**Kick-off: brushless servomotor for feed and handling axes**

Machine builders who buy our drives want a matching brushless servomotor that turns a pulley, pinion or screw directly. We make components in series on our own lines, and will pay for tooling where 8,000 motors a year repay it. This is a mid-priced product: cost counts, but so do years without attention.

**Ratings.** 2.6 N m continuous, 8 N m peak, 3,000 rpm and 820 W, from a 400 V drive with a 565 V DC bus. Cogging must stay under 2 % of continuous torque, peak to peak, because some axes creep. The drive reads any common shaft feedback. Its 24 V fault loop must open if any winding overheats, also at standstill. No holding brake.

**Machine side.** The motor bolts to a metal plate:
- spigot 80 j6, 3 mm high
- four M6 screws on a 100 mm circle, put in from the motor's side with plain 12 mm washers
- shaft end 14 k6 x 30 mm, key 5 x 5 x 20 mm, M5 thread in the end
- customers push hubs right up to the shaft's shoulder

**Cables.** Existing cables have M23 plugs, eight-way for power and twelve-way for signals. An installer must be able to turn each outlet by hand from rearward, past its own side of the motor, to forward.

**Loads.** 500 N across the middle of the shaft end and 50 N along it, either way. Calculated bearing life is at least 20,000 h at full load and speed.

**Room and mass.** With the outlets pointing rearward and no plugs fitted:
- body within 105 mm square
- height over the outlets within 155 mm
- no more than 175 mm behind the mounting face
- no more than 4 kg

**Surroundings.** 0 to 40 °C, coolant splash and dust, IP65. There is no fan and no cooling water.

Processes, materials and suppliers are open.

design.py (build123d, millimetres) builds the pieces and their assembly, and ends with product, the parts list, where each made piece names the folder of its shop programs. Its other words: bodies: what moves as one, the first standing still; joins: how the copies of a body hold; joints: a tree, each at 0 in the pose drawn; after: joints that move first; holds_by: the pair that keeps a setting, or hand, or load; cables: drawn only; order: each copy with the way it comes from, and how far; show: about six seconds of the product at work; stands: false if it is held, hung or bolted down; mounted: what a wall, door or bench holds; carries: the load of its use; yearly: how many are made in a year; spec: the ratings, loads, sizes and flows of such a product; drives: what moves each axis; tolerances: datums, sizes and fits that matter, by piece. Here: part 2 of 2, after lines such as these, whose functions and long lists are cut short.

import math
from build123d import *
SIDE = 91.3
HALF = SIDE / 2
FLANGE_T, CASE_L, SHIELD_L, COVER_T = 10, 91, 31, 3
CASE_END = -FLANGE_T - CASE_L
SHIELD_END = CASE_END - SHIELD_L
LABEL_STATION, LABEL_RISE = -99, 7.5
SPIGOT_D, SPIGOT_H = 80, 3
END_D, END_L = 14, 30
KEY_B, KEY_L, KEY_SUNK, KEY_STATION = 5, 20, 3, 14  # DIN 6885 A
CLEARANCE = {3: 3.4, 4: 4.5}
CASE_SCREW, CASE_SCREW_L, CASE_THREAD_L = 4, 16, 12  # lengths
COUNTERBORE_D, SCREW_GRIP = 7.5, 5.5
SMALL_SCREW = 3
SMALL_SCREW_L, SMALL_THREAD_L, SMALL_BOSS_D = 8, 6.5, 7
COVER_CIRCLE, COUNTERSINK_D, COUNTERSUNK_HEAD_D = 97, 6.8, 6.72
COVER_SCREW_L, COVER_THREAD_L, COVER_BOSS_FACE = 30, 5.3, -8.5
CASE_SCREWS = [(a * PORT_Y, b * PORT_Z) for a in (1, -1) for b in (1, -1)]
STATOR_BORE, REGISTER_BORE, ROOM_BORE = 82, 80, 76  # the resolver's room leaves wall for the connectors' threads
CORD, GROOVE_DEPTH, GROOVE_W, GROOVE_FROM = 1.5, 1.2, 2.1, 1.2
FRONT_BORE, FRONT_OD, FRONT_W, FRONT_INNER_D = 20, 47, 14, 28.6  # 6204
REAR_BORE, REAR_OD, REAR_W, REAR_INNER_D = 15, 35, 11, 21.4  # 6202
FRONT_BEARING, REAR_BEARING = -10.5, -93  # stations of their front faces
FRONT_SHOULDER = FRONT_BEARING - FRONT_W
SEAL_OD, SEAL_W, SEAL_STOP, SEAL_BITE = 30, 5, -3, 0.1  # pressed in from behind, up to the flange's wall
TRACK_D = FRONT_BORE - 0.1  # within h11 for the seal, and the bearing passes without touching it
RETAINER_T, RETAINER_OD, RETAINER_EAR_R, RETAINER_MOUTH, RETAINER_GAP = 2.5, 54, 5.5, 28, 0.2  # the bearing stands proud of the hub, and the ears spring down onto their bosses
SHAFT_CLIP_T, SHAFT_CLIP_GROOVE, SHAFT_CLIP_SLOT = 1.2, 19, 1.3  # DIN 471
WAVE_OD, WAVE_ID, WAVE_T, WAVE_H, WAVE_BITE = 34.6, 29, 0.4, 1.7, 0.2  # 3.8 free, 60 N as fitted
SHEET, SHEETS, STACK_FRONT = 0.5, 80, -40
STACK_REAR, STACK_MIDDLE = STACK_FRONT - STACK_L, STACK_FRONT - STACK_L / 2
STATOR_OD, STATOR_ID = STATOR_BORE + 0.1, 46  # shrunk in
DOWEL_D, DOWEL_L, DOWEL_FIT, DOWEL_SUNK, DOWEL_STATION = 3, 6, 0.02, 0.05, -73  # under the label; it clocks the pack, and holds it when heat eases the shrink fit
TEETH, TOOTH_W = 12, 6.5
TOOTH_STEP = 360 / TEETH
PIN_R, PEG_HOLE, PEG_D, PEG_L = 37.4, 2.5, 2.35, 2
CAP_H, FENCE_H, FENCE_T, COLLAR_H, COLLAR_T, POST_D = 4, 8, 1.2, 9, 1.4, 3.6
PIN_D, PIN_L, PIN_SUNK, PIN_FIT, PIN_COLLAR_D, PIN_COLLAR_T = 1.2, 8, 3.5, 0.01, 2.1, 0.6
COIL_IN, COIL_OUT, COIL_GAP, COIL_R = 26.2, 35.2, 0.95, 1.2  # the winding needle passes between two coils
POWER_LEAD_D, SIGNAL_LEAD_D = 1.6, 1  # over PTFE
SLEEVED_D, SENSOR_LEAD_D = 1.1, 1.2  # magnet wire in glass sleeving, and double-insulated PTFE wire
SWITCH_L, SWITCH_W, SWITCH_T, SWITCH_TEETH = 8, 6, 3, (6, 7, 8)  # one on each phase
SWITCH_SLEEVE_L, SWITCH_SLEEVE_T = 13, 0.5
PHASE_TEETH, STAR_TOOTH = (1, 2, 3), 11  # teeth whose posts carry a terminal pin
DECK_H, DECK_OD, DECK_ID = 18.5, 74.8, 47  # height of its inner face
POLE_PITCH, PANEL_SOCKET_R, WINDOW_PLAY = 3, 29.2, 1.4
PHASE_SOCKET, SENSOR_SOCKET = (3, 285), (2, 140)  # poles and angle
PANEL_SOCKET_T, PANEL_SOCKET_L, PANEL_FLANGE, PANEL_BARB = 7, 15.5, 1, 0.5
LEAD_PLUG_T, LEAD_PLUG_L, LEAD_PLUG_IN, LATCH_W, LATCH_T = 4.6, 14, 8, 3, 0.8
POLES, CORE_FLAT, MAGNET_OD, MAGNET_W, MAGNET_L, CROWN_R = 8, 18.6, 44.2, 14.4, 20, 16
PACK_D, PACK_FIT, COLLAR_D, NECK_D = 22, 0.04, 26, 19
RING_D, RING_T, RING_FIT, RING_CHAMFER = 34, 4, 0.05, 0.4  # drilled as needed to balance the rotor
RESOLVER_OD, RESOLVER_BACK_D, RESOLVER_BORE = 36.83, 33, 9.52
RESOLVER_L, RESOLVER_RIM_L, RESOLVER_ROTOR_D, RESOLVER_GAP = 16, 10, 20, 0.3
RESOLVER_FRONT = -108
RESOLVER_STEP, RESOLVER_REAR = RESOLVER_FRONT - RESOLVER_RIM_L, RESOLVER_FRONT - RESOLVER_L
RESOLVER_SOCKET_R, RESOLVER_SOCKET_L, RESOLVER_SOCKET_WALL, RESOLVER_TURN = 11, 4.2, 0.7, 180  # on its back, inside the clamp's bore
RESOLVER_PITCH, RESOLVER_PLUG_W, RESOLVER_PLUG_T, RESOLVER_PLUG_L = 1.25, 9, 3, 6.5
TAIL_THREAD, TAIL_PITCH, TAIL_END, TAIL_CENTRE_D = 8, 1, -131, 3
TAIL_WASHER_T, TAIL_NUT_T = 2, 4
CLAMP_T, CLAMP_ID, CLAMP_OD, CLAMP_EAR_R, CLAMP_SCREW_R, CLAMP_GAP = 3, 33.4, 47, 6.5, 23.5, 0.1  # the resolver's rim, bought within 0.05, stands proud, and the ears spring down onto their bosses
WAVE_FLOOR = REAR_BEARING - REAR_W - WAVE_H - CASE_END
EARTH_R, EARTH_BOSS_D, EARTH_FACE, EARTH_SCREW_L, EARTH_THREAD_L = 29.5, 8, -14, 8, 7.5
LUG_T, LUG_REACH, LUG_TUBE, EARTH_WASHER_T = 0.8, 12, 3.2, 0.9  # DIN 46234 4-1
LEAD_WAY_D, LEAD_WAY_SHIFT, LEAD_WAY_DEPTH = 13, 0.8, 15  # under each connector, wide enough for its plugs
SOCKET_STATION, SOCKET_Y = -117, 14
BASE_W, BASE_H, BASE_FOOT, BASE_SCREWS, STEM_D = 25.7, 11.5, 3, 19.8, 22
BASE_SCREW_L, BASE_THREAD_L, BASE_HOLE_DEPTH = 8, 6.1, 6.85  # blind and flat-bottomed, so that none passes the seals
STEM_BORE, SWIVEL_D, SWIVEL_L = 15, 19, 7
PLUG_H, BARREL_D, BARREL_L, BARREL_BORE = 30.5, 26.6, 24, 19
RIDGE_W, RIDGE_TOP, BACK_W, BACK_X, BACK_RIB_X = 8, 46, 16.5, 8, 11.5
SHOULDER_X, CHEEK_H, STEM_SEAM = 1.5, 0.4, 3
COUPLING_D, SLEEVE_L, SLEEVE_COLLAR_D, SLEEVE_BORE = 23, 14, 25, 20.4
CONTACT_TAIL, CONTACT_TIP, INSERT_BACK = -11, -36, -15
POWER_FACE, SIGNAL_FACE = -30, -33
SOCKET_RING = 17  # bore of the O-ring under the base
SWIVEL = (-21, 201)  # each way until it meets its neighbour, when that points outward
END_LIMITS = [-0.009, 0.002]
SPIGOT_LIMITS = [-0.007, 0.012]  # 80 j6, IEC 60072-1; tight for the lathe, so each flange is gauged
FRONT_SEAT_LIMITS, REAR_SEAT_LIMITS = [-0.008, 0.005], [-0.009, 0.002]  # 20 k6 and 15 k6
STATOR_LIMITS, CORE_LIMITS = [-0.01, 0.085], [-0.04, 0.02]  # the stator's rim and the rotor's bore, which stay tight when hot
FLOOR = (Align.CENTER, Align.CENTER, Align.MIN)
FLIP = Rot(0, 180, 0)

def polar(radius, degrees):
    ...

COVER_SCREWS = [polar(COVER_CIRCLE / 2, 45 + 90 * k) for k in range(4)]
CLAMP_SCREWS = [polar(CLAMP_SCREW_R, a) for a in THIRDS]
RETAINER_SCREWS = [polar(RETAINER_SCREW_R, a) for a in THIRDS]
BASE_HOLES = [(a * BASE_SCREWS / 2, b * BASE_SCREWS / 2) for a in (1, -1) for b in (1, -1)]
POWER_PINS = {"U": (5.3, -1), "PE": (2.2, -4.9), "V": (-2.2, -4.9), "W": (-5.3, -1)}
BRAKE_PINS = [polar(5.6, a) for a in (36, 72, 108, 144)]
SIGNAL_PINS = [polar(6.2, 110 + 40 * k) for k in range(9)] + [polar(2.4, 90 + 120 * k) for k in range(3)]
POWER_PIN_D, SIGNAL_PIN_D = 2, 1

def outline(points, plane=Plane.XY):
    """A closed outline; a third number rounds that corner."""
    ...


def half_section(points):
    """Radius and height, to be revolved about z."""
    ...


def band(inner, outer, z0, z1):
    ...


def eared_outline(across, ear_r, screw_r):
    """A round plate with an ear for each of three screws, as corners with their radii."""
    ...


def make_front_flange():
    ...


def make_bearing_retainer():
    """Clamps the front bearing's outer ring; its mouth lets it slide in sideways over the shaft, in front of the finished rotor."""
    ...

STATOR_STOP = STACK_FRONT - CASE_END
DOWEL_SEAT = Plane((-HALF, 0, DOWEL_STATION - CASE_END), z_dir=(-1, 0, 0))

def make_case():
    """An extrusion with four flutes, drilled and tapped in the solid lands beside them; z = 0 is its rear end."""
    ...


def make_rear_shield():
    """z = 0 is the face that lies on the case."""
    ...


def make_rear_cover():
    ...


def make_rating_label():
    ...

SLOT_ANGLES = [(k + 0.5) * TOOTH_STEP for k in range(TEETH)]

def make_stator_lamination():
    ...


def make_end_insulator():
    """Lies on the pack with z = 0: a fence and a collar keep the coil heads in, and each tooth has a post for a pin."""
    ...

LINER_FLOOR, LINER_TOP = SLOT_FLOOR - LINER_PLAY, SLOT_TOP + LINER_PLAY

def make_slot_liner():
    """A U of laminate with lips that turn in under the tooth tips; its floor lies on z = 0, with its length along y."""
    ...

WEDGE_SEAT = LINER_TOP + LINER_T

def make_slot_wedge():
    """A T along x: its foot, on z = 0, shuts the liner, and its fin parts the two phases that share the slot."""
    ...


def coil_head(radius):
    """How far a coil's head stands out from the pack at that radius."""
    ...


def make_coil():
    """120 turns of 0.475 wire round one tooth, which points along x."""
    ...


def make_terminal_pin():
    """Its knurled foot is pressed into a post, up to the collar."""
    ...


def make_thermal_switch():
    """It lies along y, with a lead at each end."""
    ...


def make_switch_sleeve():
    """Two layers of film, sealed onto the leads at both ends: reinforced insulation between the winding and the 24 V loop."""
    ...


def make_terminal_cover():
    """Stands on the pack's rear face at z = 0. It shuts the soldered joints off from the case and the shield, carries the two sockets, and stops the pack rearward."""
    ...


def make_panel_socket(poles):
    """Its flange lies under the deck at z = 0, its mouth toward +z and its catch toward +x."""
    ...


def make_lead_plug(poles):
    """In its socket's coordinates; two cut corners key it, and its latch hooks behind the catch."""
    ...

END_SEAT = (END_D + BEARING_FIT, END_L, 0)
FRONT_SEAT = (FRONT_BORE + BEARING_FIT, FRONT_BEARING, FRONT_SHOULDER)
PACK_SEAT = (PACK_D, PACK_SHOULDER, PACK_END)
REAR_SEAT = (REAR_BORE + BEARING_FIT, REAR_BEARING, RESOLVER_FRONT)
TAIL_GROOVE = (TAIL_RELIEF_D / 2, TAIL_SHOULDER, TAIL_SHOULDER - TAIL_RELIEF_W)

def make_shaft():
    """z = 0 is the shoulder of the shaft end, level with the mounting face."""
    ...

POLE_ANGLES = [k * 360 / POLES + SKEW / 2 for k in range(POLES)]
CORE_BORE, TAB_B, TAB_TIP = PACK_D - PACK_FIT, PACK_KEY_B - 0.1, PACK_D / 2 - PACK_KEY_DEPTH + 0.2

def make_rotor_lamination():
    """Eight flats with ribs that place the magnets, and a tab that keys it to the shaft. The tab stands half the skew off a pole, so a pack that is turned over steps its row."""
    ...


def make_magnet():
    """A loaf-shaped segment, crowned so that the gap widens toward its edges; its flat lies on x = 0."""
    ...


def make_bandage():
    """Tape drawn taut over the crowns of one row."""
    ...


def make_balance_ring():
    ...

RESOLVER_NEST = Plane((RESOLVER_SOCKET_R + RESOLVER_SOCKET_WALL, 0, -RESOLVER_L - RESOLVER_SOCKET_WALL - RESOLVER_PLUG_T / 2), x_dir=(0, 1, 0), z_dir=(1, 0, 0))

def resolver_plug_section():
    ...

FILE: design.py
def make_resolver_stator():
    """z = 0 is its front face; the keyed socket on its back opens toward +x."""
    bore, rim, back = RESOLVER_ROTOR_D / 2 + RESOLVER_GAP, RESOLVER_OD / 2, RESOLVER_BACK_D / 2
    with BuildPart() as stator:
        revolve(half_section([(bore, 0), (rim - 0.4, 0), (rim, -0.4), (rim, -RESOLVER_RIM_L), (back, -RESOLVER_RIM_L), (back, -RESOLVER_L, 0.5), (bore, -RESOLVER_L)]), Axis.Z)
        with BuildSketch(RESOLVER_NEST.offset(-RESOLVER_SOCKET_WALL)):
            Rectangle(RESOLVER_PLUG_W + 2 * RESOLVER_SOCKET_WALL, RESOLVER_PLUG_T + 2 * RESOLVER_SOCKET_WALL)
        extrude(amount=RESOLVER_SOCKET_L)
        extrude(RESOLVER_NEST * resolver_plug_section(), RESOLVER_SOCKET_L, mode=Mode.SUBTRACT)
        with Locations(RESOLVER_NEST * Pos(0, -RESOLVER_PLUG_T / 2, 1.6)):  # window for the plug's barb
            Box(LATCH_W + 0.2, 3 * RESOLVER_SOCKET_WALL, 1.6, mode=Mode.SUBTRACT)
    return stator.part


def make_resolver_plug():
    """Its nose lies on z = 0."""
    side = -RESOLVER_PLUG_T / 2
    with BuildPart() as plug_body:
        extrude(resolver_plug_section(), RESOLVER_PLUG_L)
        extrude(outline([(side, 1), (side, 2.4), (side - 0.3, 2.4)], Plane.YZ), LATCH_W / 2, both=True)
    return plug_body.part


def make_resolver_rotor():
    bore, hub, rim = RESOLVER_BORE / 2, REAR_BORE / 2, RESOLVER_ROTOR_D / 2
    with BuildPart() as rotor:
        revolve(half_section([(bore, 0), (hub, 0), (hub, -1), (rim, -1), (rim, 1 - RESOLVER_L), (hub, 1 - RESOLVER_L), (hub, -RESOLVER_L), (bore, -RESOLVER_L)]), Axis.Z)
    return rotor.part


CLAMP_OUTLINE = eared_outline(CLAMP_OD, CLAMP_EAR_R, CLAMP_SCREW_R)


def make_resolver_clamp():
    """Bears on the resolver's rim; loosened, it lets the stator turn for phasing."""
    with BuildPart() as clamp:
        extrude(outline(CLAMP_OUTLINE), CLAMP_T)
        Hole(CLAMP_ID / 2)
        with Locations(*CLAMP_SCREWS):
            Hole(CLEARANCE[SMALL_SCREW] / 2)
    return clamp.part


# ================================================================ Connectors (z up from the pad, the mouth toward -x)

PLUG_AXIS = Plane((0, 0, PLUG_H), x_dir=(0, 1, 0), z_dir=(1, 0, 0))


def make_socket_base():
    with BuildPart() as base:
        with BuildSketch():
            RectangleRounded(BASE_W, BASE_W, 2.5)
        extrude(amount=BASE_H)
        chamfer(base.faces().sort_by(Axis.Z)[-1].edges(), 0.6)
        with BuildSketch(Plane.XY.offset(BASE_FOOT)):  # corner pockets for the screw heads
            with GridLocations(BASE_SCREWS + 6, BASE_SCREWS + 6, 2, 2):
                RectangleRounded(12, 12, 3)
        extrude(amount=BASE_H, mode=Mode.SUBTRACT)
        with Locations((0, 0, BASE_H)):
            CounterBoreHole(STEM_BORE / 2, SWIVEL_D / 2, SWIVEL_L)
        with Locations(*BASE_HOLES):
            Hole(CLEARANCE[SMALL_SCREW] / 2)
        revolve(band(SOCKET_RING / 2 - 0.3, SOCKET_RING / 2 + CORD + 0.3, 0, GROOVE_DEPTH), Axis.Z, mode=Mode.SUBTRACT)
    return base.part


def make_socket_elbow():
    """It latches into its base once that is screwed down; turned round, its bevelled shoulders let a driver past."""
    back_h, side = RIDGE_TOP - BASE_H - 4, BARREL_D / 2
    with BuildPart() as elbow:
        with BuildSketch(PLUG_AXIS.offset(-BARREL_L)):
            Circle(side)
        extrude(amount=BARREL_L + BACK_X - 1)
        chamfer(elbow.faces().sort_by(Axis.X)[0].edges(), 0.6)
        revolve(half_section([(0, BASE_H - SWIVEL_L), (SWIVEL_D / 2 - 0.03, BASE_H - SWIVEL_L), (SWIVEL_D / 2 - 0.03, BASE_H), (STEM_D / 2, BASE_H), (STEM_D / 2, PLUG_H), (0, PLUG_H)]), Axis.Z)
        revolve(band(STEM_D / 2 - 0.3, STEM_D, BASE_H + STEM_SEAM - 0.4, BASE_H + STEM_SEAM), Axis.Z, mode=Mode.SUBTRACT)
        shoulder = [(SHOULDER_X, side + 0.1), (BACK_X - 1, BACK_W / 2 + 0.5), (BACK_X - 1, -BACK_W / 2 - 0.5), (SHOULDER_X, -side - 0.1), (side, -side - 0.1), (side, side + 0.1)]
        extrude(outline(shoulder, Plane.XY.offset(BASE_H + STEM_SEAM + 1)), RIDGE_TOP, mode=Mode.SUBTRACT)
        with BuildSketch(PLUG_AXIS.offset(3)):  # back plate
            with Locations((0, -1.5)):
                RectangleRounded(BACK_W, back_h, 6)
        extrude(amount=BACK_X - 3)
        with BuildSketch(Plane.XY.offset(BASE_H + 3.5)):  # rib down the back
            with Locations((BACK_RIB_X - 4, 0)):
                RectangleRounded(8, RIDGE_W + 1, 3)
        extrude(amount=back_h - 1)
        with BuildSketch(PLUG_AXIS.offset(1 - BARREL_L)):  # ridge along the top
            with Locations((0, RIDGE_TOP - PLUG_H - 3)):
                RectangleRounded(RIDGE_W, 6, 2)
        extrude(amount=BARREL_L - 1 + BACK_RIB_X - 1.5)
        with BuildSketch(Plane.XZ):  # pads on both cheeks
            with Locations((-13, PLUG_H)):
                RectangleRounded(6, 10, 1)
        extrude(amount=side + CHEEK_H, both=True)
        with BuildSketch(PLUG_AXIS.offset(-BARREL_L)):
            Circle(BARREL_BORE / 2)
        extrude(amount=BARREL_L + STEM_BORE / 4, mode=Mode.SUBTRACT)
        Cylinder(STEM_BORE / 2, PLUG_H + STEM_BORE / 4, align=FLOOR, mode=Mode.SUBTRACT)
    return elbow.part


def make_socket_sleeve(bayonet):
    """M23 x 1 coupling thread along z, its mouth toward -z; the signal one has three quick-lock notches."""
    bore, thread, collar = SLEEVE_BORE / 2, COUPLING_D / 2, SLEEVE_COLLAR_D / 2
    with BuildPart() as sleeve:
        revolve(half_section([
            (BARREL_BORE / 2, 0), (collar, 0), (collar, -2), (thread - 0.7, -3), (thread - 0.7, -4), (thread, -4.6), (thread, 0.6 - SLEEVE_L),
            (thread - 0.6, -SLEEVE_L), (bore, -SLEEVE_L), (bore, -5), (BARREL_BORE / 2, -5),
        ]), Axis.Z)
        if bayonet:
            with Locations((0, 0, 4 - SLEEVE_L)):
                with PolarLocations(thread, 3, 60):
                    Box(1.2, 7, 4, mode=Mode.SUBTRACT)
    return sleeve.part


def make_socket_insert(face, contacts):
    """The insulating body, in the plug's plane; contacts are diameters with their places."""
    with BuildPart() as insert:
        with BuildSketch(Plane.XY.offset(INSERT_BACK)):
            Circle(BARREL_BORE / 2)
            for d, places in contacts:
                with Locations(*places):
                    Circle(d / 2, mode=Mode.SUBTRACT)
        extrude(amount=face - INSERT_BACK)
        with Locations((0, BARREL_BORE / 2, face)):  # keyway that clocks the plug
            Box(2, 3, 5, mode=Mode.SUBTRACT)
    return insert.part


def make_contact(d):
    """A pin with its crimp barrel at z = 0."""
    length, barrel = CONTACT_TAIL - CONTACT_TIP, CONTACT_TAIL - INSERT_BACK
    with BuildPart() as contact:
        revolve(half_section([(0, 0), (d / 2 + 0.4, 0), (d / 2 + 0.4, -barrel), (d / 2, -barrel), (d / 2, d / 2 - length), (d / 4, -length), (0, -length)]), Axis.Z)
    return contact.part


# ================================================================ Standard parts

def ball_track(bore, outside):
    """Pitch radius and ball radius of a deep-groove bearing."""
    return (bore + outside) / 4, 0.15 * (outside - bore)


def make_bearing_inner(bore, outside, width, shoulder_d):
    pitch_r, ball_r = ball_track(bore, outside)
    with BuildPart() as ring:
        revolve(band(bore / 2, shoulder_d / 2, 0, width), Axis.Z)
        chamfer(ring.edges().filter_by(GeomType.CIRCLE), 0.3)
        with Locations((0, 0, width / 2)):
            Torus(pitch_r, ball_r + 0.01, mode=Mode.SUBTRACT)
    return ring.part


def make_bearing_outer(bore, outside, width, shoulder_d):
    """The outer ring with both shields and the row of balls."""
    pitch_r, ball_r = ball_track(bore, outside)
    with BuildPart() as ring:
        revolve(band(shoulder_d / 2 + 0.1, outside / 2, 0, width), Axis.Z)
        chamfer(ring.edges().filter_by(GeomType.CIRCLE).sort_by(SortBy.RADIUS)[-2:], 0.3)
        for z0, z1 in ((0, 0.4), (1, width - 1), (width - 0.4, width)):
            revolve(band(0, pitch_r + 0.6 * ball_r, z0, z1), Axis.Z, mode=Mode.SUBTRACT)
        with Locations((0, 0, width / 2)):
            Torus(pitch_r, ball_r)
    return ring.part


def make_shaft_seal():
    """Its back, with the dust lip, lies on z = 0. The sprung lip faces outward, where water or gear oil presses it shut, and grease lies between the lips.
    Rim and lips are drawn a little into the bore and the shaft."""
    lip, rim, w = TRACK_D / 2 - SEAL_BITE, SEAL_OD / 2 + SEAL_BITE, SEAL_W
    with BuildPart() as seal:
        revolve(half_section([
            (lip + 1.2, 0), (rim - 0.3, 0), (rim, 0.5), (rim, w - 0.6), (rim - 0.4, w), (rim - 1.3, w), (rim - 1.4, 1.4), (lip + 1.7, 1.4), (lip + 1.5, 2.8),
            (lip + 1.8, w - 0.6), (lip + 1.2, w - 0.3), (lip, w - 1.4), (lip + 1, 1.3), (lip, 0.5), (lip, 0.2),
        ]), Axis.Z)
        with Locations((0, 0, w - 1.7)):
            Torus(lip + 1.8, 0.4)  # garter spring
    return seal.part


def make_dowel():
    """ISO 2338."""
    with BuildPart() as dowel:
        Cylinder(DOWEL_D / 2, DOWEL_L, align=FLOOR)
        chamfer(dowel.edges().filter_by(GeomType.CIRCLE), 0.3)
    return dowel.part


def make_shaft_circlip(lug=4, width=2.6, hole=2, wide=4, gap=3.6):
    inner, across = SHAFT_CLIP_GROOVE / 2, (gap + wide) / 2
    down = math.sqrt((inner + lug - hole) ** 2 - across**2)
    with BuildPart() as ring:
        with BuildSketch() as flat:
            with Locations((0, 0.2 * width)):
                Circle(inner + 0.8 * width)
            with Locations((-across, -0.6 * inner), (across, -0.6 * inner)):
                Rectangle(wide, inner + lug, align=(Align.CENTER, Align.MAX))
            Circle(inner + lug, mode=Mode.INTERSECT)
            Circle(inner, mode=Mode.SUBTRACT)
            Rectangle(gap, inner + 2 * lug, align=(Align.CENTER, Align.MAX), mode=Mode.SUBTRACT)
            fillet(flat.vertices(), 0.15 * width)
            with Locations((-across, -down), (across, -down)):
                Circle(hole / 2, mode=Mode.SUBTRACT)
        extrude(amount=SHAFT_CLIP_T)
    return ring.part


def make_wave_washer():
    """Drawn a little into the ring that it presses on."""
    wave = (WAVE_H + WAVE_BITE - WAVE_T) / 2
    edges = [Edge.make_spline([(*polar(d / 2, a), wave + polar(wave, 3 * a)[0]) for a in range(0, 360, 10)], periodic=True) for d in (WAVE_ID, WAVE_OD)]
    with BuildPart() as washer:
        extrude(Face.make_surface_from_curves(*edges), WAVE_T, dir=(0, 0, 1))
    return washer.part


def make_lock_washer(bore, outer_d, thickness):
    """DIN 127 B, pressed flat."""
    with BuildPart() as washer:
        revolve(band(bore / 2, outer_d / 2, 0, thickness), Axis.Z)
        with Locations(Location((outer_d / 2, 0, thickness / 2), (30, 0, 0))):
            Box(outer_d / 2 + 1, 0.3, 4 * thickness, mode=Mode.SUBTRACT)
    return washer.part


def make_key():
    with BuildPart() as key:
        with BuildSketch():
            SlotOverall(KEY_L, KEY_B)
        extrude(amount=KEY_B)
        chamfer(key.faces().filter_by(Plane.XY).edges(), 0.3)
    return key.part


def make_o_ring(bore):
    with BuildPart() as ring:
        Torus((bore + CORD) / 2, CORD / 2)
    return ring.part


def make_earth_lug(palm=8, hole=4.3, barrel=5):
    with BuildPart() as lug:
        with BuildSketch():
            with Locations((palm / 4, 0)):
                SlotCenterToCenter(palm / 2, palm)
            Circle(hole / 2, mode=Mode.SUBTRACT)
        extrude(amount=LUG_T)
        with BuildSketch(Plane.YZ.offset(LUG_REACH)):
            with Locations((0, LUG_TUBE / 2 + 0.05)):
                Circle(LUG_TUBE / 2)
                Circle(LUG_TUBE / 2 - LUG_T, mode=Mode.SUBTRACT)
        extrude(amount=-barrel)
    return lug.part


def make_cap_screw(d, length, head_d, key):
    """ISO 4762."""
    with BuildPart() as screw:
        revolve(half_section([(0, -length), (0.38 * d, -length), (d / 2, 0.12 * d - length), (d / 2, 0), (head_d / 2, 0), (head_d / 2, 0.9 * d), (head_d / 2 - 0.1 * d, d), (0, d)]), Axis.Z)
        with BuildSketch(Plane.XY.offset(d)):
            RegularPolygon(key / 2, 6, major_radius=False)
        extrude(amount=-0.55 * d, mode=Mode.SUBTRACT)
    return screw.part


def make_button_screw(head_d=5.7, head_h=1.65, key=2):
    """ISO 7380."""
    r = SMALL_SCREW / 2
    with BuildPart() as screw:
        with BuildSketch(Plane.XZ):
            with BuildLine():
                Polyline((0.2 * head_d, head_h), (0, head_h), (0, -SMALL_SCREW_L), (0.76 * r, -SMALL_SCREW_L), (r, 0.24 * r - SMALL_SCREW_L), (r, 0), (head_d / 2, 0), (head_d / 2, 0.25))
                RadiusArc((head_d / 2, 0.25), (0.2 * head_d, head_h), -0.55 * head_d)
            make_face()
        revolve(axis=Axis.Z)
        with BuildSketch(Plane.XY.offset(head_h)):
            RegularPolygon(key / 2, 6, major_radius=False)
        extrude(amount=-1.1, mode=Mode.SUBTRACT)
    return screw.part


def make_countersunk_screw(key=2):
    """ISO 10642."""
    r, head = SMALL_SCREW / 2, COUNTERSUNK_HEAD_D / 2
    with BuildPart() as screw:
        revolve(half_section([(0, -COVER_SCREW_L), (r - 0.3, -COVER_SCREW_L), (r, 0.3 - COVER_SCREW_L), (r, r - head), (head, 0), (0, 0)]), Axis.Z)
        with BuildSketch():
            RegularPolygon(key / 2, 6, major_radius=False)
        extrude(amount=-1.3, mode=Mode.SUBTRACT)
    return screw.part


def make_tail_nut(flats=13):
    """ISO 4035."""
    corner = flats / 2 / math.cos(math.radians(30)) + 0.1
    with BuildPart() as nut:
        with BuildSketch():
            RegularPolygon(flats / 2, 6, major_radius=False)
        extrude(amount=TAIL_NUT_T)
        revolve(half_section([(TAIL_THREAD / 2, 0), (flats / 2 - 0.1, 0), (corner, 0.8), (corner, TAIL_NUT_T - 0.8), (flats / 2 - 0.1, TAIL_NUT_T), (TAIL_THREAD / 2, TAIL_NUT_T)]), Axis.Z, mode=Mode.INTERSECT)
    return nut.part


# ================================================================ Places

def at(station, turn=0):
    """On the motor's axis, which lies along x."""
    return Plane((station, 0, HALF), x_dir=(0, 1, 0), z_dir=(1, 0, 0)).location * Rot(0, 0, turn)


def pad(side):
    """A connector's pad: 1 for power, -1 for signal."""
    return Pos(SOCKET_STATION, side * SOCKET_Y, SIDE)


def plug(side, x, across=0, up=0):
    return pad(side) * PLUG_AXIS.location * Pos(across, up, x)


def on_deck(angle):
    """A panel socket's place: z rearward, x outward."""
    return at(STACK_REAR - DECK_H, angle) * Pos(PANEL_SOCKET_R, 0) * Rot(180, 0, 0)


def on_head(tooth):
    """The middle of a thermal switch on that coil's rear head."""
    return at(STACK_REAR - coil_head(COIL_MIDDLE), tooth * TOOTH_STEP) * Pos(COIL_MIDDLE, 0) * Rot(0, TOOTH_STEP / 2, 0) * Pos(0, 0, -SWITCH_T / 2 - SWITCH_SLEEVE_T)


RING_MIDDLE = GROOVE_FROM + GROOVE_W / 2
COIL_MIDDLE = (COIL_IN + COIL_OUT) / 2
ROWS = [at(STACK_MIDDLE), at(STACK_MIDDLE) * FLIP]  # the rotor's rear pack is turned over
RESOLVER_PLUG_PLACE = at(RESOLVER_FRONT, RESOLVER_TURN) * RESOLVER_NEST.location
EARTH_PLACE = at(CASE_END + EARTH_FACE) * Pos(EARTH_R, 0) * FLIP
POWER_CONTACTS = [(POWER_PIN_D, list(POWER_PINS.values())), (SIGNAL_PIN_D, BRAKE_PINS)]

if __name__ == "__main__":
    stator_lamination, rotor_lamination = make_stator_lamination(), make_rotor_lamination()
    insulator, liner, wedge, coil, pin = make_end_insulator(), make_slot_liner(), make_slot_wedge(), make_coil(), make_terminal_pin()
    magnet, bandage, balance_ring = make_magnet(), make_bandage(), make_balance_ring()
    switch, switch_sleeve, retainer_screw = make_thermal_switch(), make_switch_sleeve(), make_button_screw()
    case_screw, cover_screw = make_cap_screw(CASE_SCREW, CASE_SCREW_L, 7, 3), make_countersunk_screw()
    clamp_screw, base_screw = make_cap_screw(SMALL_SCREW, SMALL_SCREW_L, 5.5, 2.5), make_cap_screw(SMALL_SCREW, BASE_SCREW_L, 5.5, 2.5)
    socket_ring = make_o_ring(SOCKET_RING)
    base, elbow, thick_contact, thin_contact = make_socket_base(), make_socket_elbow(), make_contact(POWER_PIN_D), make_contact(SIGNAL_PIN_D)
    assembly = Compound(children=[
        at(CASE_END) * make_case(),  # Case-1
        at(0) * make_front_flange(),  # Front flange-1
        at(CASE_END) * make_rear_shield(),  # Rear shield-1
        at(SHIELD_END) * make_rear_cover(),  # Rear cover-1
        Pos(LABEL_STATION, -HALF, HALF + LABEL_RISE) * Rot(90, 0, 0) * make_rating_label(),  # Rating label-1
        *[at(STACK_FRONT - (k + 1) * SHEET) * stator_lamination for k in range(SHEETS)],  # Stator lamination
        at(STACK_FRONT) * insulator,  # End insulator-1
        at(STACK_REAR) * FLIP * insulator,  # End insulator-2
        *[at(STACK_MIDDLE, a) * Plane((LINER_FLOOR, 0, 0), x_dir=(0, -1, 0), z_dir=(-1, 0, 0)).location * liner for a in SLOT_ANGLES],  # Slot liner
        *[at(STACK_MIDDLE, a) * Plane((WEDGE_SEAT, 0, 0), x_dir=(0, 0, 1), z_dir=(1, 0, 0)).location * wedge for a in SLOT_ANGLES],  # Slot wedge
        *[at(STACK_MIDDLE, k * TOOTH_STEP) * Pos(COIL_IN, 0) * coil for k in range(TEETH)],  # Coil
        *[at(STACK_REAR - COLLAR_H + PIN_SUNK, k * TOOTH_STEP) * Pos(PIN_R, 0) * FLIP * pin for k in (*PHASE_TEETH, STAR_TOOTH)],  # Terminal pin
        *[on_head(tooth) * switch for tooth in SWITCH_TEETH],  # Thermal switch
        *[on_head(tooth) * switch_sleeve for tooth in SWITCH_TEETH],  # Switch sleeve
        at(CASE_END) * DOWEL_SEAT.offset(-DOWEL_L - DOWEL_SUNK).location * make_dowel(),  # Stator dowel-1
        at(STACK_REAR) * make_terminal_cover(),  # Terminal cover-1
        on_deck(PHASE_SOCKET[1]) * make_panel_socket(PHASE_SOCKET[0]),  # Phase socket-1
        on_deck(PHASE_SOCKET[1]) * make_lead_plug(PHASE_SOCKET[0]),  # Phase plug-1
        on_deck(SENSOR_SOCKET[1]) * make_panel_socket(SENSOR_SOCKET[0]),  # Sensor socket-1
        on_deck(SENSOR_SOCKET[1]) * make_lead_plug(SENSOR_SOCKET[0]),  # Sensor plug-1
        at(0) * make_shaft(),  # Shaft-1
        Pos(KEY_STATION, 0, HALF + END_D / 2 - KEY_SUNK) * make_key(),  # Key-1
        *[row * Pos(0, 0, k * SHEET) * rotor_lamination for row in ROWS for k in range(SHEETS // 2)],  # Rotor lamination
        *[at(station) * balance_ring for station in (STACK_FRONT, STACK_REAR - RING_T)],  # Balance ring
        *[row * Rot(0, 0, angle) * Pos(CORE_FLAT, 0) * magnet for row in ROWS for angle in POLE_ANGLES],  # Magnet
        *[row * bandage for row in ROWS],  # Bandage
        at(FRONT_SHOULDER) * make_bearing_inner(FRONT_BORE, FRONT_OD, FRONT_W, FRONT_INNER_D),  # Front bearing inner-1
        at(FRONT_SHOULDER) * make_bearing_outer(FRONT_BORE, FRONT_OD, FRONT_W, FRONT_INNER_D),  # Front bearing outer-1
        at(REAR_BEARING - REAR_W) * make_bearing_inner(REAR_BORE, REAR_OD, REAR_W, REAR_INNER_D),  # Rear bearing inner-1
        at(REAR_BEARING - REAR_W) * make_bearing_outer(REAR_BORE, REAR_OD, REAR_W, REAR_INNER_D),  # Rear bearing outer-1
        at(FRONT_BEARING) * make_shaft_circlip(),  # Shaft circlip-1
        at(FRONT_SHOULDER - RETAINER_T) * make_bearing_retainer(),  # Bearing retainer-1
        *[at(FRONT_SHOULDER - RETAINER_T) * Pos(x, y) * FLIP * retainer_screw for x, y in RETAINER_SCREWS],  # Retainer screw
        at(CASE_END + WAVE_FLOOR) * make_wave_washer(),  # Wave washer-1
        at(SEAL_STOP - SEAL_W) * make_shaft_seal(),  # Shaft seal-1
        at(-FLANGE_T - RING_MIDDLE) * make_o_ring(REGISTER_BORE - 2 * CORD),  # Register O-ring-1
        at(SHIELD_END + RING_MIDDLE) * make_o_ring(ROOM_BORE - 2 * CORD),  # Cover O-ring-1
        at(CASE_END + RING_MIDDLE) * make_o_ring(STATOR_BORE - 2 * CORD),  # Shield O-ring-1
        *[at(SCREW_GRIP - FLANGE_T) * Pos(x, y) * case_screw for x, y in CASE_SCREWS],  # Case screw
        *[at(CASE_END - SCREW_GRIP) * Pos(x, y) * FLIP * case_screw for x, y in CASE_SCREWS],  # Case screw
        *[at(SHIELD_END - COVER_T + (COUNTERSINK_D - COUNTERSUNK_HEAD_D) / 2) * Pos(x, y) * FLIP * cover_screw for x, y in COVER_SCREWS],  # Cover screw
        at(RESOLVER_FRONT, RESOLVER_TURN) * make_resolver_stator(),  # Resolver stator-1
        RESOLVER_PLUG_PLACE * make_resolver_plug(),  # Resolver plug-1
        at(RESOLVER_FRONT) * make_resolver_rotor(),  # Resolver rotor-1
        at(RESOLVER_REAR - TAIL_WASHER_T) * make_lock_washer(8.1, 14.8, TAIL_WASHER_T),  # Tail washer-1
        at(RESOLVER_REAR - TAIL_WASHER_T - TAIL_NUT_T) * make_tail_nut(),  # Tail nut-1
        at(RESOLVER_STEP - CLAMP_T) * make_resolver_clamp(),  # Resolver clamp-1
        *[at(RESOLVER_STEP - CLAMP_T) * Pos(x, y) * FLIP * clamp_screw for x, y in CLAMP_SCREWS],  # Clamp screw
        EARTH_PLACE * Rot(0, 0, 90) * make_earth_lug(),  # Earth lug-1
        EARTH_PLACE * Pos(0, 0, LUG_T) * make_lock_washer(4.1, 7.6, EARTH_WASHER_T),  # Earth washer-1
        EARTH_PLACE * Pos(0, 0, LUG_T + EARTH_WASHER_T) * make_cap_screw(CASE_SCREW, EARTH_SCREW_L, 7, 3),  # Earth screw-1
        *[pad(side) * Pos(0, 0, GROOVE_DEPTH / 2) * socket_ring for side in (1, -1)],  # Connector O-ring
        *[pad(side) * Pos(x, y, BASE_FOOT) * base_screw for side in (1, -1) for x, y in BASE_HOLES],  # Connector screw
        pad(1) * base,  # Power base-1
        pad(1) * elbow,  # Power elbow-1
        plug(1, -BARREL_L) * make_socket_sleeve(False),  # Power sleeve-1
        plug(1, 0) * make_socket_insert(POWER_FACE, POWER_CONTACTS),  # Power insert-1
        *[plug(1, CONTACT_TAIL, *place) * thick_contact for place in POWER_PINS.values()],  # Power contact
        *[plug(1, CONTACT_TAIL, *place) * thin_contact for place in BRAKE_PINS],  # Auxiliary contact
        pad(-1) * base,  # Signal base-1
        pad(-1) * elbow,  # Signal elbow-1
        plug(-1, -BARREL_L) * make_socket_sleeve(True),  # Signal sleeve-1
        plug(-1, 0) * make_socket_insert(SIGNAL_FACE, [(SIGNAL_PIN_D, SIGNAL_PINS)]),  # Signal insert-1
        *[plug(-1, CONTACT_TAIL, *place) * thin_contact for place in SIGNAL_PINS],  # Signal contact
    ])


# ================================================================ Wiring

def spot(radius, degrees, station):
    y, z = polar(radius, degrees)
    return [station, y, HALF + z]


def way(degrees, axial=0.0):
    return [axial, *polar(1, degrees)]


FORWARD, REARWARD, UP = [1, 0, 0], [-1, 0, 0], [0, 0, 1]


def wire(d, finish, *points):
    return {"d": d, "finish": finish, "through": [point if len(point) == 3 else ["housing", *point] for point in points]}


def around(radius, degrees, station, sense, axial=0.0):
    """A point of a lead that runs round the axis."""
    return spot(radius, degrees, station), way(degrees + sense * 90, axial)


def lane(radius, first, last, station):
    """Points of a lead that runs round the axis from one angle to another."""
    steps = math.ceil(abs(last - first) / 30)
    return [around(radius, first + (last - first) * k / steps, station, math.copysign(1, last - first)) for k in range(steps + 1)]


def to_contact(side, across, up):
    """Up through the shield's wall and the connector's stem, and round into a contact's crimp barrel."""
    x, y, body = SOCKET_STATION + 0.5 * up, side * (SOCKET_Y - LEAD_WAY_SHIFT) + 0.65 * across, "power elbow" if side > 0 else "signal elbow"
    return [([x, y, SIDE - 12], UP), ([x, y, SIDE + BASE_H], UP), [body, [x, y, SIDE + PLUG_H + CONTACT_TAIL + 0.5 * up - 0.5], UP],
            [body, [SOCKET_STATION + CONTACT_TAIL, side * SOCKET_Y + across, SIDE + PLUG_H + up], REARWARD]]


def pole(socket, k, z):
    """Where a lead enters a panel socket or leaves its plug."""
    poles, angle = socket
    return list((on_deck(angle) * Pos(0, (k - (poles - 1) / 2) * POLE_PITCH, z)).position), REARWARD


def pole_angle(socket, k):
    poles, angle = socket
    return angle - math.degrees((k - (poles - 1) / 2) * POLE_PITCH / PANEL_SOCKET_R)


PLUG_BACK = PANEL_SOCKET_L - LEAD_PLUG_IN + LEAD_PLUG_L
UNDER_DECK, BEHIND_CLAMP = STACK_REAR - COLLAR_H - 2.5, RESOLVER_REAR - 2  # stations at which the leads run


def phase_leads(tooth, finish, contact, k, aside):
    """From a terminal pin to the phase socket, laced under the cover; and from the phase plug round the resolver to a power contact."""
    start, end, radius = tooth * TOOTH_STEP, pole_angle(PHASE_SOCKET, k) - 360, PANEL_SOCKET_R + aside
    return [
        wire(POWER_LEAD_D, finish, (spot(PIN_R, start, UNDER_DECK), way(start - 130)), *lane(radius, start - 35, end + 12, UNDER_DECK), pole(PHASE_SOCKET, k, -PANEL_FLANGE)),
        wire(POWER_LEAD_D, finish, pole(PHASE_SOCKET, k, PLUG_BACK), *lane(radius + 0.5, end + 12, 20, BEHIND_CLAMP), *to_contact(1, *POWER_PINS[contact])),
    ]


def switch_end(tooth, side, sense):
    """Through a sleeve's end, on the side of rising angles or the other, in the order in which the lead runs."""
    ends = [(list((on_head(tooth) * Pos(0, side * length / 2)).position), way(tooth * TOOTH_STEP + sense * 90)) for length in (SWITCH_L, SWITCH_SLEEVE_L)]
    return ends[::side * sense]

def thermal_leads():
    """The three switches in series to the sensor socket, and on from its plug to signal contacts 9 and 10."""
    first, last, inner, turn = SWITCH_TEETH[0], SWITCH_TEETH[-1], DECK_ID / 2 + 1, SWITCH_TEETH[-1] * TOOTH_STEP + 22
    back = [(spot(inner + 3, turn, UNDER_DECK - 0.6), way(turn + 180, -0.65)), *lane(inner, turn - 8, first * TOOTH_STEP, UNDER_DECK - 2.5),
            around(inner + 2, pole_angle(SENSOR_SOCKET, 1) + 13, UNDER_DECK - 0.5, -1)]
    return [
        *[wire(SENSOR_LEAD_D, "white plastic", *switch_end(a, 1, 1), *switch_end(b, -1, 1)) for a, b in zip(SWITCH_TEETH, SWITCH_TEETH[1:])],
        wire(SENSOR_LEAD_D, "white plastic", *switch_end(first, -1, -1), pole(SENSOR_SOCKET, 0, -PANEL_FLANGE)),
        wire(SENSOR_LEAD_D, "white plastic", *switch_end(last, 1, 1), *back, pole(SENSOR_SOCKET, 1, -PANEL_FLANGE)),
        *[wire(SIGNAL_LEAD_D, "white plastic", pole(SENSOR_SOCKET, k, PLUG_BACK), around(PANEL_SOCKET_R + 1 - k, pole_angle(SENSOR_SOCKET, k) - 8, RESOLVER_REAR, -1),
               *to_contact(-1, *SIGNAL_PINS[contact - 1])) for k, contact in enumerate((9, 10))],
    ]


def resolver_lead(k, contact, finish):
    """Out of the resolver's plug and round behind the clamp, with slack for phasing, then up to the connector."""
    start = list((RESOLVER_PLUG_PLACE * Pos((k - 2.5) * RESOLVER_PITCH, 0, RESOLVER_PLUG_L)).position)
    radius = PANEL_SOCKET_R - 3 + k * RESOLVER_PITCH
    return wire(SIGNAL_LEAD_D, finish, (start, way(RESOLVER_TURN)), *lane(radius, RESOLVER_TURN - 25, RESOLVER_TURN - 35, BEHIND_CLAMP), *to_contact(-1, *SIGNAL_PINS[contact - 1]))


def crossover(first, last, radius):
    """Sleeved magnet wire from one coil's front head to another's, laced down on the heads between and bedded in the resin."""
    head, start, end = STACK_FRONT + coil_head(radius), first * TOOTH_STEP + 4, last * TOOTH_STEP - 4
    return wire(SLEEVED_D, "#d8c9a0 plastic", around(radius, start, head, 1, 0.2), *lane(radius, start + 11, end - 11, head + 0.7 * SLEEVED_D), around(radius, end, head, 1, -0.2))


def coil_end(tooth, pin_tooth, rise):
    """Sleeved magnet wire from a coil's rear head to a terminal pin."""
    start, end, top = tooth * TOOTH_STEP, pin_tooth * TOOTH_STEP, STACK_REAR - COLLAR_H - rise
    heading = end + (0 if start == end else math.copysign(45, end - start))
    return wire(SLEEVED_D, "#d8c9a0 plastic", (spot(COIL_MIDDLE, start, STACK_REAR - coil_head(COIL_MIDDLE)), way(start + (heading - end) * 2, -0.7)), (spot(PIN_R, end, top), way(heading)))


# Rails, all from the outside drive:
#   U, V, W: 400 V class on a 565 V bus, limited and fused by the drive, 1.8 A at stall and 6.2 A peak; power contacts 1, 3, 4 (30 A), 0.75 mm2 leads through the
#     phase plug (600 V, 8.5 A) to the terminal pins, four coils in series each (5.7 ohm, 1.43 N m/A hot, 280 V between lines at 3000 rpm), star pin.
#     The sequence U, V, W turns the shaft clockwise, seen from its end (IEC 60034-8).
#   Earth: power contact 2 to its own screw in the rear shield. Contacts A to D (brake option) are spare.
#   Resolver: 7 V, 10 kHz, 50 mA on signal contacts 7 and 11; cosine on 2 and 3 and sine on 1 and 6 go to the drive's resolver input; all six through the resolver plug.
#   Thermal switches: one on each phase, in series in the 24 V, 10 mA loop of the drive's fault input, through the sensor plug to signal contacts 9 and 10.
#   The stop circuit is the drive's.
cables = [
    *phase_leads(PHASE_TEETH[0], "black plastic", "U", 2, 2),
    *phase_leads(PHASE_TEETH[2], "blue plastic", "V", 1, -2),
    *phase_leads(PHASE_TEETH[1], "red plastic", "W", 0, 0),
    wire(POWER_LEAD_D, "green plastic", *[([CASE_END + EARTH_FACE - LUG_TUBE / 2, EARTH_R, HALF + LUG_REACH + k], UP) for k in (-0.5, 0.5)], *to_contact(1, *POWER_PINS["PE"])),
    *thermal_leads(),
    *[resolver_lead(k, contact, f"{colour} plastic") for k, (contact, colour) in enumerate(((7, "red"), (6, "blue"), (1, "yellow"), (11, "yellow"), (2, "red"), (3, "black")))],
    *[crossover(tooth + k, tooth + k + 3, COIL_MIDDLE + 2 * (tooth - 2.5)) for tooth in PHASE_TEETH for k in (0, 3, 6)],
    *[coil_end(tooth, tooth, 1.2) for tooth in PHASE_TEETH],
    *[coil_end(tooth + 9, STAR_TOOTH, 0.6 + 0.7 * tooth) for tooth in PHASE_TEETH],
]


# ================================================================ Product

def copies(name, last, first=1):
    return [f"{name}-{k}" for k in range(first, last + 1)]


def put(names, direction=None, travel=30, **more):
    return {"put": [names] if isinstance(names, str) else names, **({"from": direction, "travel": travel} if direction else {}), **more}


def bought(name, finish, **more):
    return {"bought": name, "finish": finish, **more}


def limits(seat, size):
    """The tolerance of a round face, given by its diameter and both ends."""
    d, start, end = seat
    return {"at": [d / 2, 0, (start + end) / 2], "size": size}


POWER = "M23 power receptacle, size 1, angled, swivelling with friction lock, 8 contacts, 630 V 30 A"
SIGNAL = "M23 signal receptacle, angled, swivelling with friction lock, 12 contacts, 160 V 7 A"
RESOLVER = "hollow-shaft resolver, size 15, 2 poles, 7 V 10 kHz 50 mA, ratio 0.5, with a 6-way socket"
SWITCH = "miniature bimetal thermal switch, 140 C, opens when hot, 500 V 2.5 A, in a double sleeve: reinforced insulation, 4 kV test, 6 kV impulse"
FRONT_BALL_BEARING = "ball bearing 6204-2Z/C3, 20 x 47 x 14, greased for life, -40 to 140 C"
REAR_BALL_BEARING = "ball bearing 6202-2Z/C3, 15 x 35 x 11, greased for life, -40 to 140 C"
BLACK = "#2b2b2d paint"
power_head = ["Power elbow-1", "Power sleeve-1", "Power insert-1", *copies("Power contact", 4), *copies("Auxiliary contact", 4)]
signal_head = ["Signal elbow-1", "Signal sleeve-1", "Signal insert-1", *copies("Signal contact", 12)]
stator_sheets, rotor_sheets = copies("Stator lamination", SHEETS), copies("Rotor lamination", SHEETS)
rotor_packs = [rotor_sheets[:SHEETS // 2], rotor_sheets[SHEETS // 2:]]
magnet_rows = [copies("Magnet", POLES), copies("Magnet", 2 * POLES, POLES + 1)]
front_bearing, rear_bearing = ["Front bearing inner-1", "Front bearing outer-1"], ["Rear bearing inner-1", "Rear bearing outer-1"]

product = {
    "name": "Brushless servomotor, 91.3 mm frame, with resolver",
    "yearly": 8000,
    "pieces": {
        "Front flange": {"folder": "front_flange", "material": "aluminium A380", "finish": "polished aluminium"},
        "Case": {"folder": "case", "material": "aluminium 6063-T6", "finish": BLACK},
        "Rear shield": {"folder": "rear_shield", "material": "aluminium A380", "finish": BLACK},
        "Rear cover": {"folder": "rear_cover", "material": "aluminium A380", "finish": BLACK},
        "Rating label": {"folder": "rating_label", "material": "PET", "finish": "white plastic"},
        "Stator lamination": {"folder": "stator_lamination", "material": "electrical steel M400-50A", "finish": "steel"},
        "End insulator": {"folder": "end_insulator", "material": "PPS-GF40", "finish": "black plastic"},
        "Slot liner": {"folder": "slot_liner", "material": "PET film between aramid papers, 155 C", "finish": "white plastic"},
        "Slot wedge": {"folder": "slot_wedge", "material": "PPS-GF40", "finish": "black plastic"},
        "Terminal cover": {"folder": "terminal_cover", "material": "PPS-GF40", "finish": "black plastic"},
        "Terminal pin": {"folder": "terminal_pin", "material": "brass C260", "finish": "tin"},
        "Shaft": {"folder": "shaft", "material": "alloy steel 42CrMo4", "finish": "bright steel",
                  "threads": [{"male": True, "d": TAIL_THREAD, "pitch": TAIL_PITCH, "from": [0, 0, TAIL_END], "to": [0, 0, TAIL_GROOVE[2]]}]},
        "Rotor lamination": {"folder": "rotor_lamination", "material": "electrical steel M400-50A", "finish": "steel"},
        "Balance ring": {"folder": "balance_ring", "material": "brass C360", "finish": "brass"},
        "Resolver clamp": {"folder": "resolver_clamp", "material": "mild steel S235", "finish": "zinc steel"},
        "Bearing retainer": {"folder": "bearing_retainer", "material": "mild steel S235", "finish": "zinc steel"},
        "Coil": bought("enamelled copper winding wire 0.475, class H, 120 turns, 400 V 1.8 A", "copper", material="copper", grams=23),
        "Thermal switch": bought(SWITCH, "white plastic", material="PPS-GF40", grams=0.6),
        "Switch sleeve": bought(SWITCH, "#d8c9a0 plastic", material="polyimide and aramid film", grams=0.2),
        "Phase socket": bought("panel socket, keyed, snap-in, 3 crimp contacts at 3 mm, 600 V 8.5 A, 150 C", "white plastic", material="PA46-GF30 V0", grams=1.6),
        "Phase plug": bought("latching plug, keyed, 3 crimp contacts at 3 mm, 600 V 8.5 A, 150 C", "white plastic", material="PA46-GF30 V0", grams=1),
        "Sensor socket": bought("panel socket, keyed, snap-in, 2 crimp contacts at 3 mm, 600 V 8.5 A, 150 C", "white plastic", material="PA46-GF30 V0", grams=1.2),
        "Sensor plug": bought("latching plug, keyed, 2 crimp contacts at 3 mm, 600 V 8.5 A, 150 C", "white plastic", material="PA46-GF30 V0", grams=0.7),
        "Resolver plug": bought("latching plug, keyed, 6 crimp contacts at 1.25 mm, 50 V 1 A, 125 C", "white plastic", material="PA6-GF30 V0", grams=0.3),
        "Magnet": bought("NdFeB N38UH magnet segment 14.4 x 3.5 x 20, crown R16, 180 C, nickel plated", "nickel", material="NdFeB", grams=6.4),
        "Bandage": bought("glass-fibre banding tape 20 x 0.15, epoxy impregnated, class H, two layers", "#b9a86a plastic", material="glass fibre", grams=1.5),
        "Front bearing inner": bought(FRONT_BALL_BEARING, "bright steel", grams=30),
        "Front bearing outer": bought(FRONT_BALL_BEARING, "bright steel", grams=76),
        "Rear bearing inner": bought(REAR_BALL_BEARING, "bright steel", grams=13),
        "Rear bearing outer": bought(REAR_BALL_BEARING, "bright steel", grams=32),
        "Shaft circlip": bought("shaft circlip DIN 471 20 x 1.2, groove 19 x 1.3", "blackened spring steel", material="spring steel", grams=1.3),
        "Wave washer": bought("wave spring washer for bearing 6202, 34.6 x 29 x 0.4, 60 N", "bright steel", material="spring steel", grams=0.9, flexible=True),
        "Shaft seal": bought("rotary shaft seal 20 x 30 x 5, type AS with dust lip, stainless spring, greased, fkm", "black rubber", material="rubber FKM", grams=4),
        "Key": bought("parallel key DIN6885 A 5 x 5 x 20, steel C45", "bright steel", material="steel C45", grams=3.7),
        "Register O-ring": bought("ORING 77x1.5", "black rubber", material="rubber NBR"),
        "Shield O-ring": bought("ORING 79x1.5", "black rubber", material="rubber NBR"),
        "Cover O-ring": bought("ORING 73x1.5", "black rubber", material="rubber NBR"),
        "Connector O-ring": bought("ORING 17x1.5", "black rubber", material="rubber NBR"),
        "Stator dowel": bought("ISO2338 3x6", "bright steel"),
        "Retainer screw": bought("ISO7380 M3x8", "zinc steel"),
        "Case screw": bought("ISO4762 M4x16", "zinc steel"),
        "Cover screw": bought("ISO10642 M3x30", "zinc steel"),
        "Clamp screw": bought("ISO4762 M3x8", "zinc steel"),
        "Connector screw": bought("ISO4762 M3x8", "blackened steel"),
        "Earth screw": bought("ISO4762 M4x8", "zinc steel"),
        "Earth washer": bought("spring lock washer M4, DIN 127 B, 4.1 x 7.6 x 0.9", "zinc steel", material="zinc steel", grams=0.2),
        "Earth lug": bought("bare ring terminal 0.5 to 1 mm2, M4, DIN 46234", "tin", material="copper, tinned", grams=0.6),
        "Tail washer": bought("spring lock washer M8, DIN 127 B, 8.1 x 14.8 x 2", "zinc steel", material="zinc steel", grams=1.6),
        "Tail nut": bought("ISO4035 M8x1", "zinc steel"),  # with its fine pitch it is sold as ISO 8675
        "Resolver stator": bought(RESOLVER, "steel", material="steel", grams=65),
        "Resolver rotor": bought(RESOLVER, "steel", material="steel", grams=25),
        "Power base": bought(POWER, BLACK, material="zinc", grams=22),
        "Power elbow": bought(POWER, BLACK, material="zinc", grams=65),
        "Power sleeve": bought(POWER, "chrome", material="brass", grams=13),
        "Power insert": bought(POWER, "dark grey plastic", material="PA6-GF30 V0", grams=5),
        "Power contact": bought(POWER, "gold", material="brass", grams=0.7),
        "Auxiliary contact": bought(POWER, "gold", material="brass", grams=0.2),
        "Signal base": bought(SIGNAL, BLACK, material="zinc", grams=22),
        "Signal elbow": bought(SIGNAL, BLACK, material="zinc", grams=65),
        "Signal sleeve": bought(SIGNAL, "chrome", material="brass", grams=13),
        "Signal insert": bought(SIGNAL, "#5a0f14 plastic", material="PA6-GF30 V0", grams=6),
        "Signal contact": bought(SIGNAL, "gold", material="brass", grams=0.2),
    },
    "bodies": {
        "housing": ["Case-1"],
        "rotor": ["Shaft-1", "Key-1", *rotor_sheets, *copies("Balance ring", 2), *copies("Magnet", 2 * POLES), *copies("Bandage", 2), "Front bearing inner-1",
                  "Rear bearing inner-1", "Shaft circlip-1", "Resolver rotor-1", "Tail washer-1", "Tail nut-1"],
        "power elbow": power_head,
        "signal elbow": signal_head,
    },
    "joins": [
        *[[a, b, "glue"] for sheets in (stator_sheets, *rotor_packs) for a, b in zip(sheets, sheets[1:])],  # baked bonding varnish
        *[[sheet, "Case-1", "press"] for sheet in stator_sheets],  # a shrink fit: the pack drops into the heated case
        *[[sheet, "Shaft-1", "press"] for sheet in rotor_sheets],
        *[[name, "Shaft-1", "press"] for name in (*copies("Balance ring", 2), "Front bearing inner-1", "Rear bearing inner-1", "Key-1")],
        *[[name, pack[SHEETS // 4], "glue"] for row, pack in zip(magnet_rows, rotor_packs) for name in row],  # each lies on forty sheets
        *[[bandage_name, name, "glue"] for row, bandage_name in zip(magnet_rows, copies("Bandage", 2)) for name in row],
        ["Stator dowel-1", "Case-1", "press"],
        ["End insulator-1", stator_sheets[0], "glue"],  # impregnating resin, here and on liners, wedges, coils and switches
        ["End insulator-2", stator_sheets[-1], "glue"],
        *[[name, stator_sheets[SHEETS // 2], "glue"] for name in copies("Slot liner", TEETH)],  # each is bonded along the whole pack
        *[[a, b, "glue"] for a, b in zip(copies("Slot wedge", TEETH), copies("Slot liner", TEETH))],
        *[[name, insulator_name, "glue"] for name in copies("Coil", TEETH) for insulator_name in copies("End insulator", 2)],
        *[[name, f"Coil-{tooth + 1}", "glue"] for name, tooth in zip(copies("Switch sleeve", 3), SWITCH_TEETH)],
        ["Terminal cover-1", stator_sheets[-1], "glue"],  # a bead of neutral-curing (alkoxy) silicone adhesive keeps it from rattling
        *[[f"{name} socket-1", "Terminal cover-1", "snap"] for name in ("Phase", "Sensor")],
        *[[f"{name} plug-1", f"{name} socket-1", "snap"] for name in ("Phase", "Sensor")],
        ["Resolver plug-1", "Resolver stator-1", "snap"],
        *[[name, "End insulator-2", "press"] for name in copies("Terminal pin", 4)],
        ["Shaft seal-1", "Front flange-1", "press"],
        ["Shaft circlip-1", "Shaft-1", "snap"],
        *[["Rating label-1", name, "glue"] for name in ("Case-1", "Rear shield-1")],
    ],
    "joints": [
        {"name": "shaft", "type": "hinge", "on": "housing", "moves": "rotor", "at": [0, 0, HALF], "axis": FORWARD},
        {"name": "power swivel", "type": "hinge", "on": "housing", "moves": "power elbow", "at": [SOCKET_STATION, SOCKET_Y, SIDE + BASE_H], "axis": [0, 0, -1],
         "range": SWIVEL, "after": {"signal swivel": 90}, "holds_by": ["Power base-1", "Power elbow-1"]},
        {"name": "signal swivel", "type": "hinge", "on": "housing", "moves": "signal elbow", "at": [SOCKET_STATION, -SOCKET_Y, SIDE + BASE_H], "axis": UP,
         "range": SWIVEL, "after": {"power swivel": 90}, "holds_by": ["Signal base-1", "Signal elbow-1"]},
    ],
    "drives": [{"joint": "shaft", "by": ["Coil-1", "Magnet-1"], "rated": 2.6, "peak": 8, "speed": 3000 * 6, "brake": False}],
    "cables": cables,
    "order": [
        {"group": "stator", "steps": [
            put(stator_sheets[0]),
            *[put(sheet, REARWARD, 5) for sheet in stator_sheets[1:]],
            put(copies("Slot liner", TEETH), REARWARD, 50),
            put("End insulator-1", FORWARD, 15),
            put("End insulator-2", REARWARD, 15),
            put(copies("Terminal pin", 4), REARWARD, 10),
            put(copies("Coil", TEETH), in_place="wound"),
            put(copies("Slot wedge", TEETH), REARWARD, 55),
            *[put([f"Thermal switch-{k}", f"Switch sleeve-{k}"], REARWARD, 10) for k in (1, 2, 3)],
        ]},
        {"group": "terminals", "steps": [put("Terminal cover-1"), put(["Phase socket-1", "Sensor socket-1"], FORWARD, 40)]},
        {"group": "front pack", "steps": [put(rotor_packs[0][0]), *[put(sheet, FORWARD, 5) for sheet in rotor_packs[0][1:]]]},
        {"group": "rear pack", "steps": [put(rotor_packs[1][0]), *[put(sheet, REARWARD, 5) for sheet in rotor_packs[1][1:]]]},
        {"group": "flange", "steps": [put("Front flange-1"), put("Shaft seal-1", REARWARD, 25), put("Register O-ring-1", REARWARD, 25)]},
        {"group": "rotor", "steps": [
            put("Shaft-1"),
            put("Balance ring-1", REARWARD, 100),
            put("@front pack", REARWARD, 100),
            put("@rear pack", REARWARD, 80),
            put("Balance ring-2", REARWARD, 55),
            *[put(name, way(angle), 10) for name, angle in zip(magnet_rows[0], POLE_ANGLES)],  # north and south outward by turns
            *[put(name, way(180 - angle), 10) for name, angle in zip(magnet_rows[1], POLE_ANGLES)],  # each like its neighbour in the front row
            *[put(name, in_place="wound") for name in copies("Bandage", 2)],
            put(rear_bearing, REARWARD, 45),
            put(front_bearing, FORWARD, 60),
            put("Shaft circlip-1", FORWARD, 45),
            put("@flange", FORWARD, 65),  # the seal goes on over a sleeve
            put("Bearing retainer-1", path=[[-1, 0, 0], [0, 0, 60]]),
            put(copies("Retainer screw", 3), REARWARD, 115),
        ]},
        {"group": "shield", "steps": [put("Rear shield-1"), put("Shield O-ring-1", FORWARD, 15), put("Wave washer-1", FORWARD, 20)]},
        {"group": "cover", "steps": [put("Rear cover-1"), put("Cover O-ring-1", FORWARD, 10)]},
        put("Case-1"),
        put("Stator dowel-1", [0, -1, 0], 10),
        put("@stator", REARWARD, 75),
        put("@terminals", REARWARD, 30),
        put("@shield", REARWARD, 45),
        put(copies("Case screw", 8, 5), REARWARD, 45),
        put("@rotor", FORWARD, 140),  # between the press's centre and a mandrel, which is screwed on the tail and slides in the shield's way: the magnets can't pull it onto the teeth
        put(copies("Case screw", 4), FORWARD, 25),
        put(["Resolver rotor-1", "Resolver stator-1"], REARWARD, 30),
        put("Tail washer-1", REARWARD, 15),
        put("Tail nut-1", REARWARD, 15),
        put("Resolver clamp-1", REARWARD, 20),
        put(copies("Clamp screw", 3), REARWARD, 25),
        put(copies("Connector O-ring", 2), UP, 10),
        put(["Power base-1", "Signal base-1"], UP, 20),
        put(copies("Connector screw", 8), UP, 25),
        put(power_head, UP, 50),  # each elbow comes with its leads crimped in, and their plugs go down through the base
        put(signal_head, UP, 50),
        put("Earth lug-1", REARWARD, 25),
        put("Earth washer-1", REARWARD, 25),
        put("Earth screw-1", REARWARD, 30),
        put(["Phase plug-1", "Sensor plug-1"], REARWARD, 30),
        put("Resolver plug-1", path=[[0, -5, 0], [-15, 0, 0]]),
        put("@cover", REARWARD, 30),
        put(copies("Cover screw", 4), REARWARD, 35),
        put("Rating label-1", [0, -1, 0], 10),
        put("Key-1", UP, 10),
    ],
    "show": [
        {"move": {"power swivel": 100, "signal swivel": 100}, "seconds": 1},
        {"move": {"shaft": 90}, "seconds": 0.4},
        {"move": {"shaft": 180}, "seconds": 0.4},
        {"move": {"shaft": 1080}, "seconds": 2, "steady": True},
        {"move": {"shaft": 720}, "seconds": 1.2},
        {"move": {"power swivel": 0, "signal swivel": 0}, "seconds": 1},
    ],
    "tolerances": {
        "Shaft": {"features": [limits(END_SEAT, END_LIMITS), limits(FRONT_SEAT, FRONT_SEAT_LIMITS), limits(REAR_SEAT, REAR_SEAT_LIMITS), limits(PACK_SEAT, "h6")]},
        "Front flange": {"features": [limits((SPIGOT_D, 0, SPIGOT_H), SPIGOT_LIMITS)]},
        "Case": {"features": [limits((STATOR_BORE, 0, STATOR_STOP), "H7")]},
        "Stator lamination": {"features": [limits((STATOR_OD, 0, SHEET), STATOR_LIMITS)]},
        "Rotor lamination": {"features": [limits((CORE_BORE, 0, SHEET), CORE_LIMITS)]},
        "Balance ring": {"features": [limits((PACK_D - RING_FIT, 0, RING_T), "JS7")]},
    },
    "stands": False,
    "mounted": ["Front flange-1"],
    "carries": [{"on": ["Shaft-1"], "newtons": 500}],
    "spec": {
        "grams": 3200,
        "size": [END_L - SOCKET_STATION + BARREL_L + SLEEVE_L, SIDE, SIDE + RIDGE_TOP],
        "volts": 400, "watts": 820, "ip": 65,
        "mates": [["Front flange-1", "PCD 100"]],
        "loads": [{"on": "Shaft-1", "newtons": 500, "way": [0, 0, -1], "at": [END_L / 2, 0, HALF]}, {"joint": "shaft", "newton_metres": 8}],
    },
}
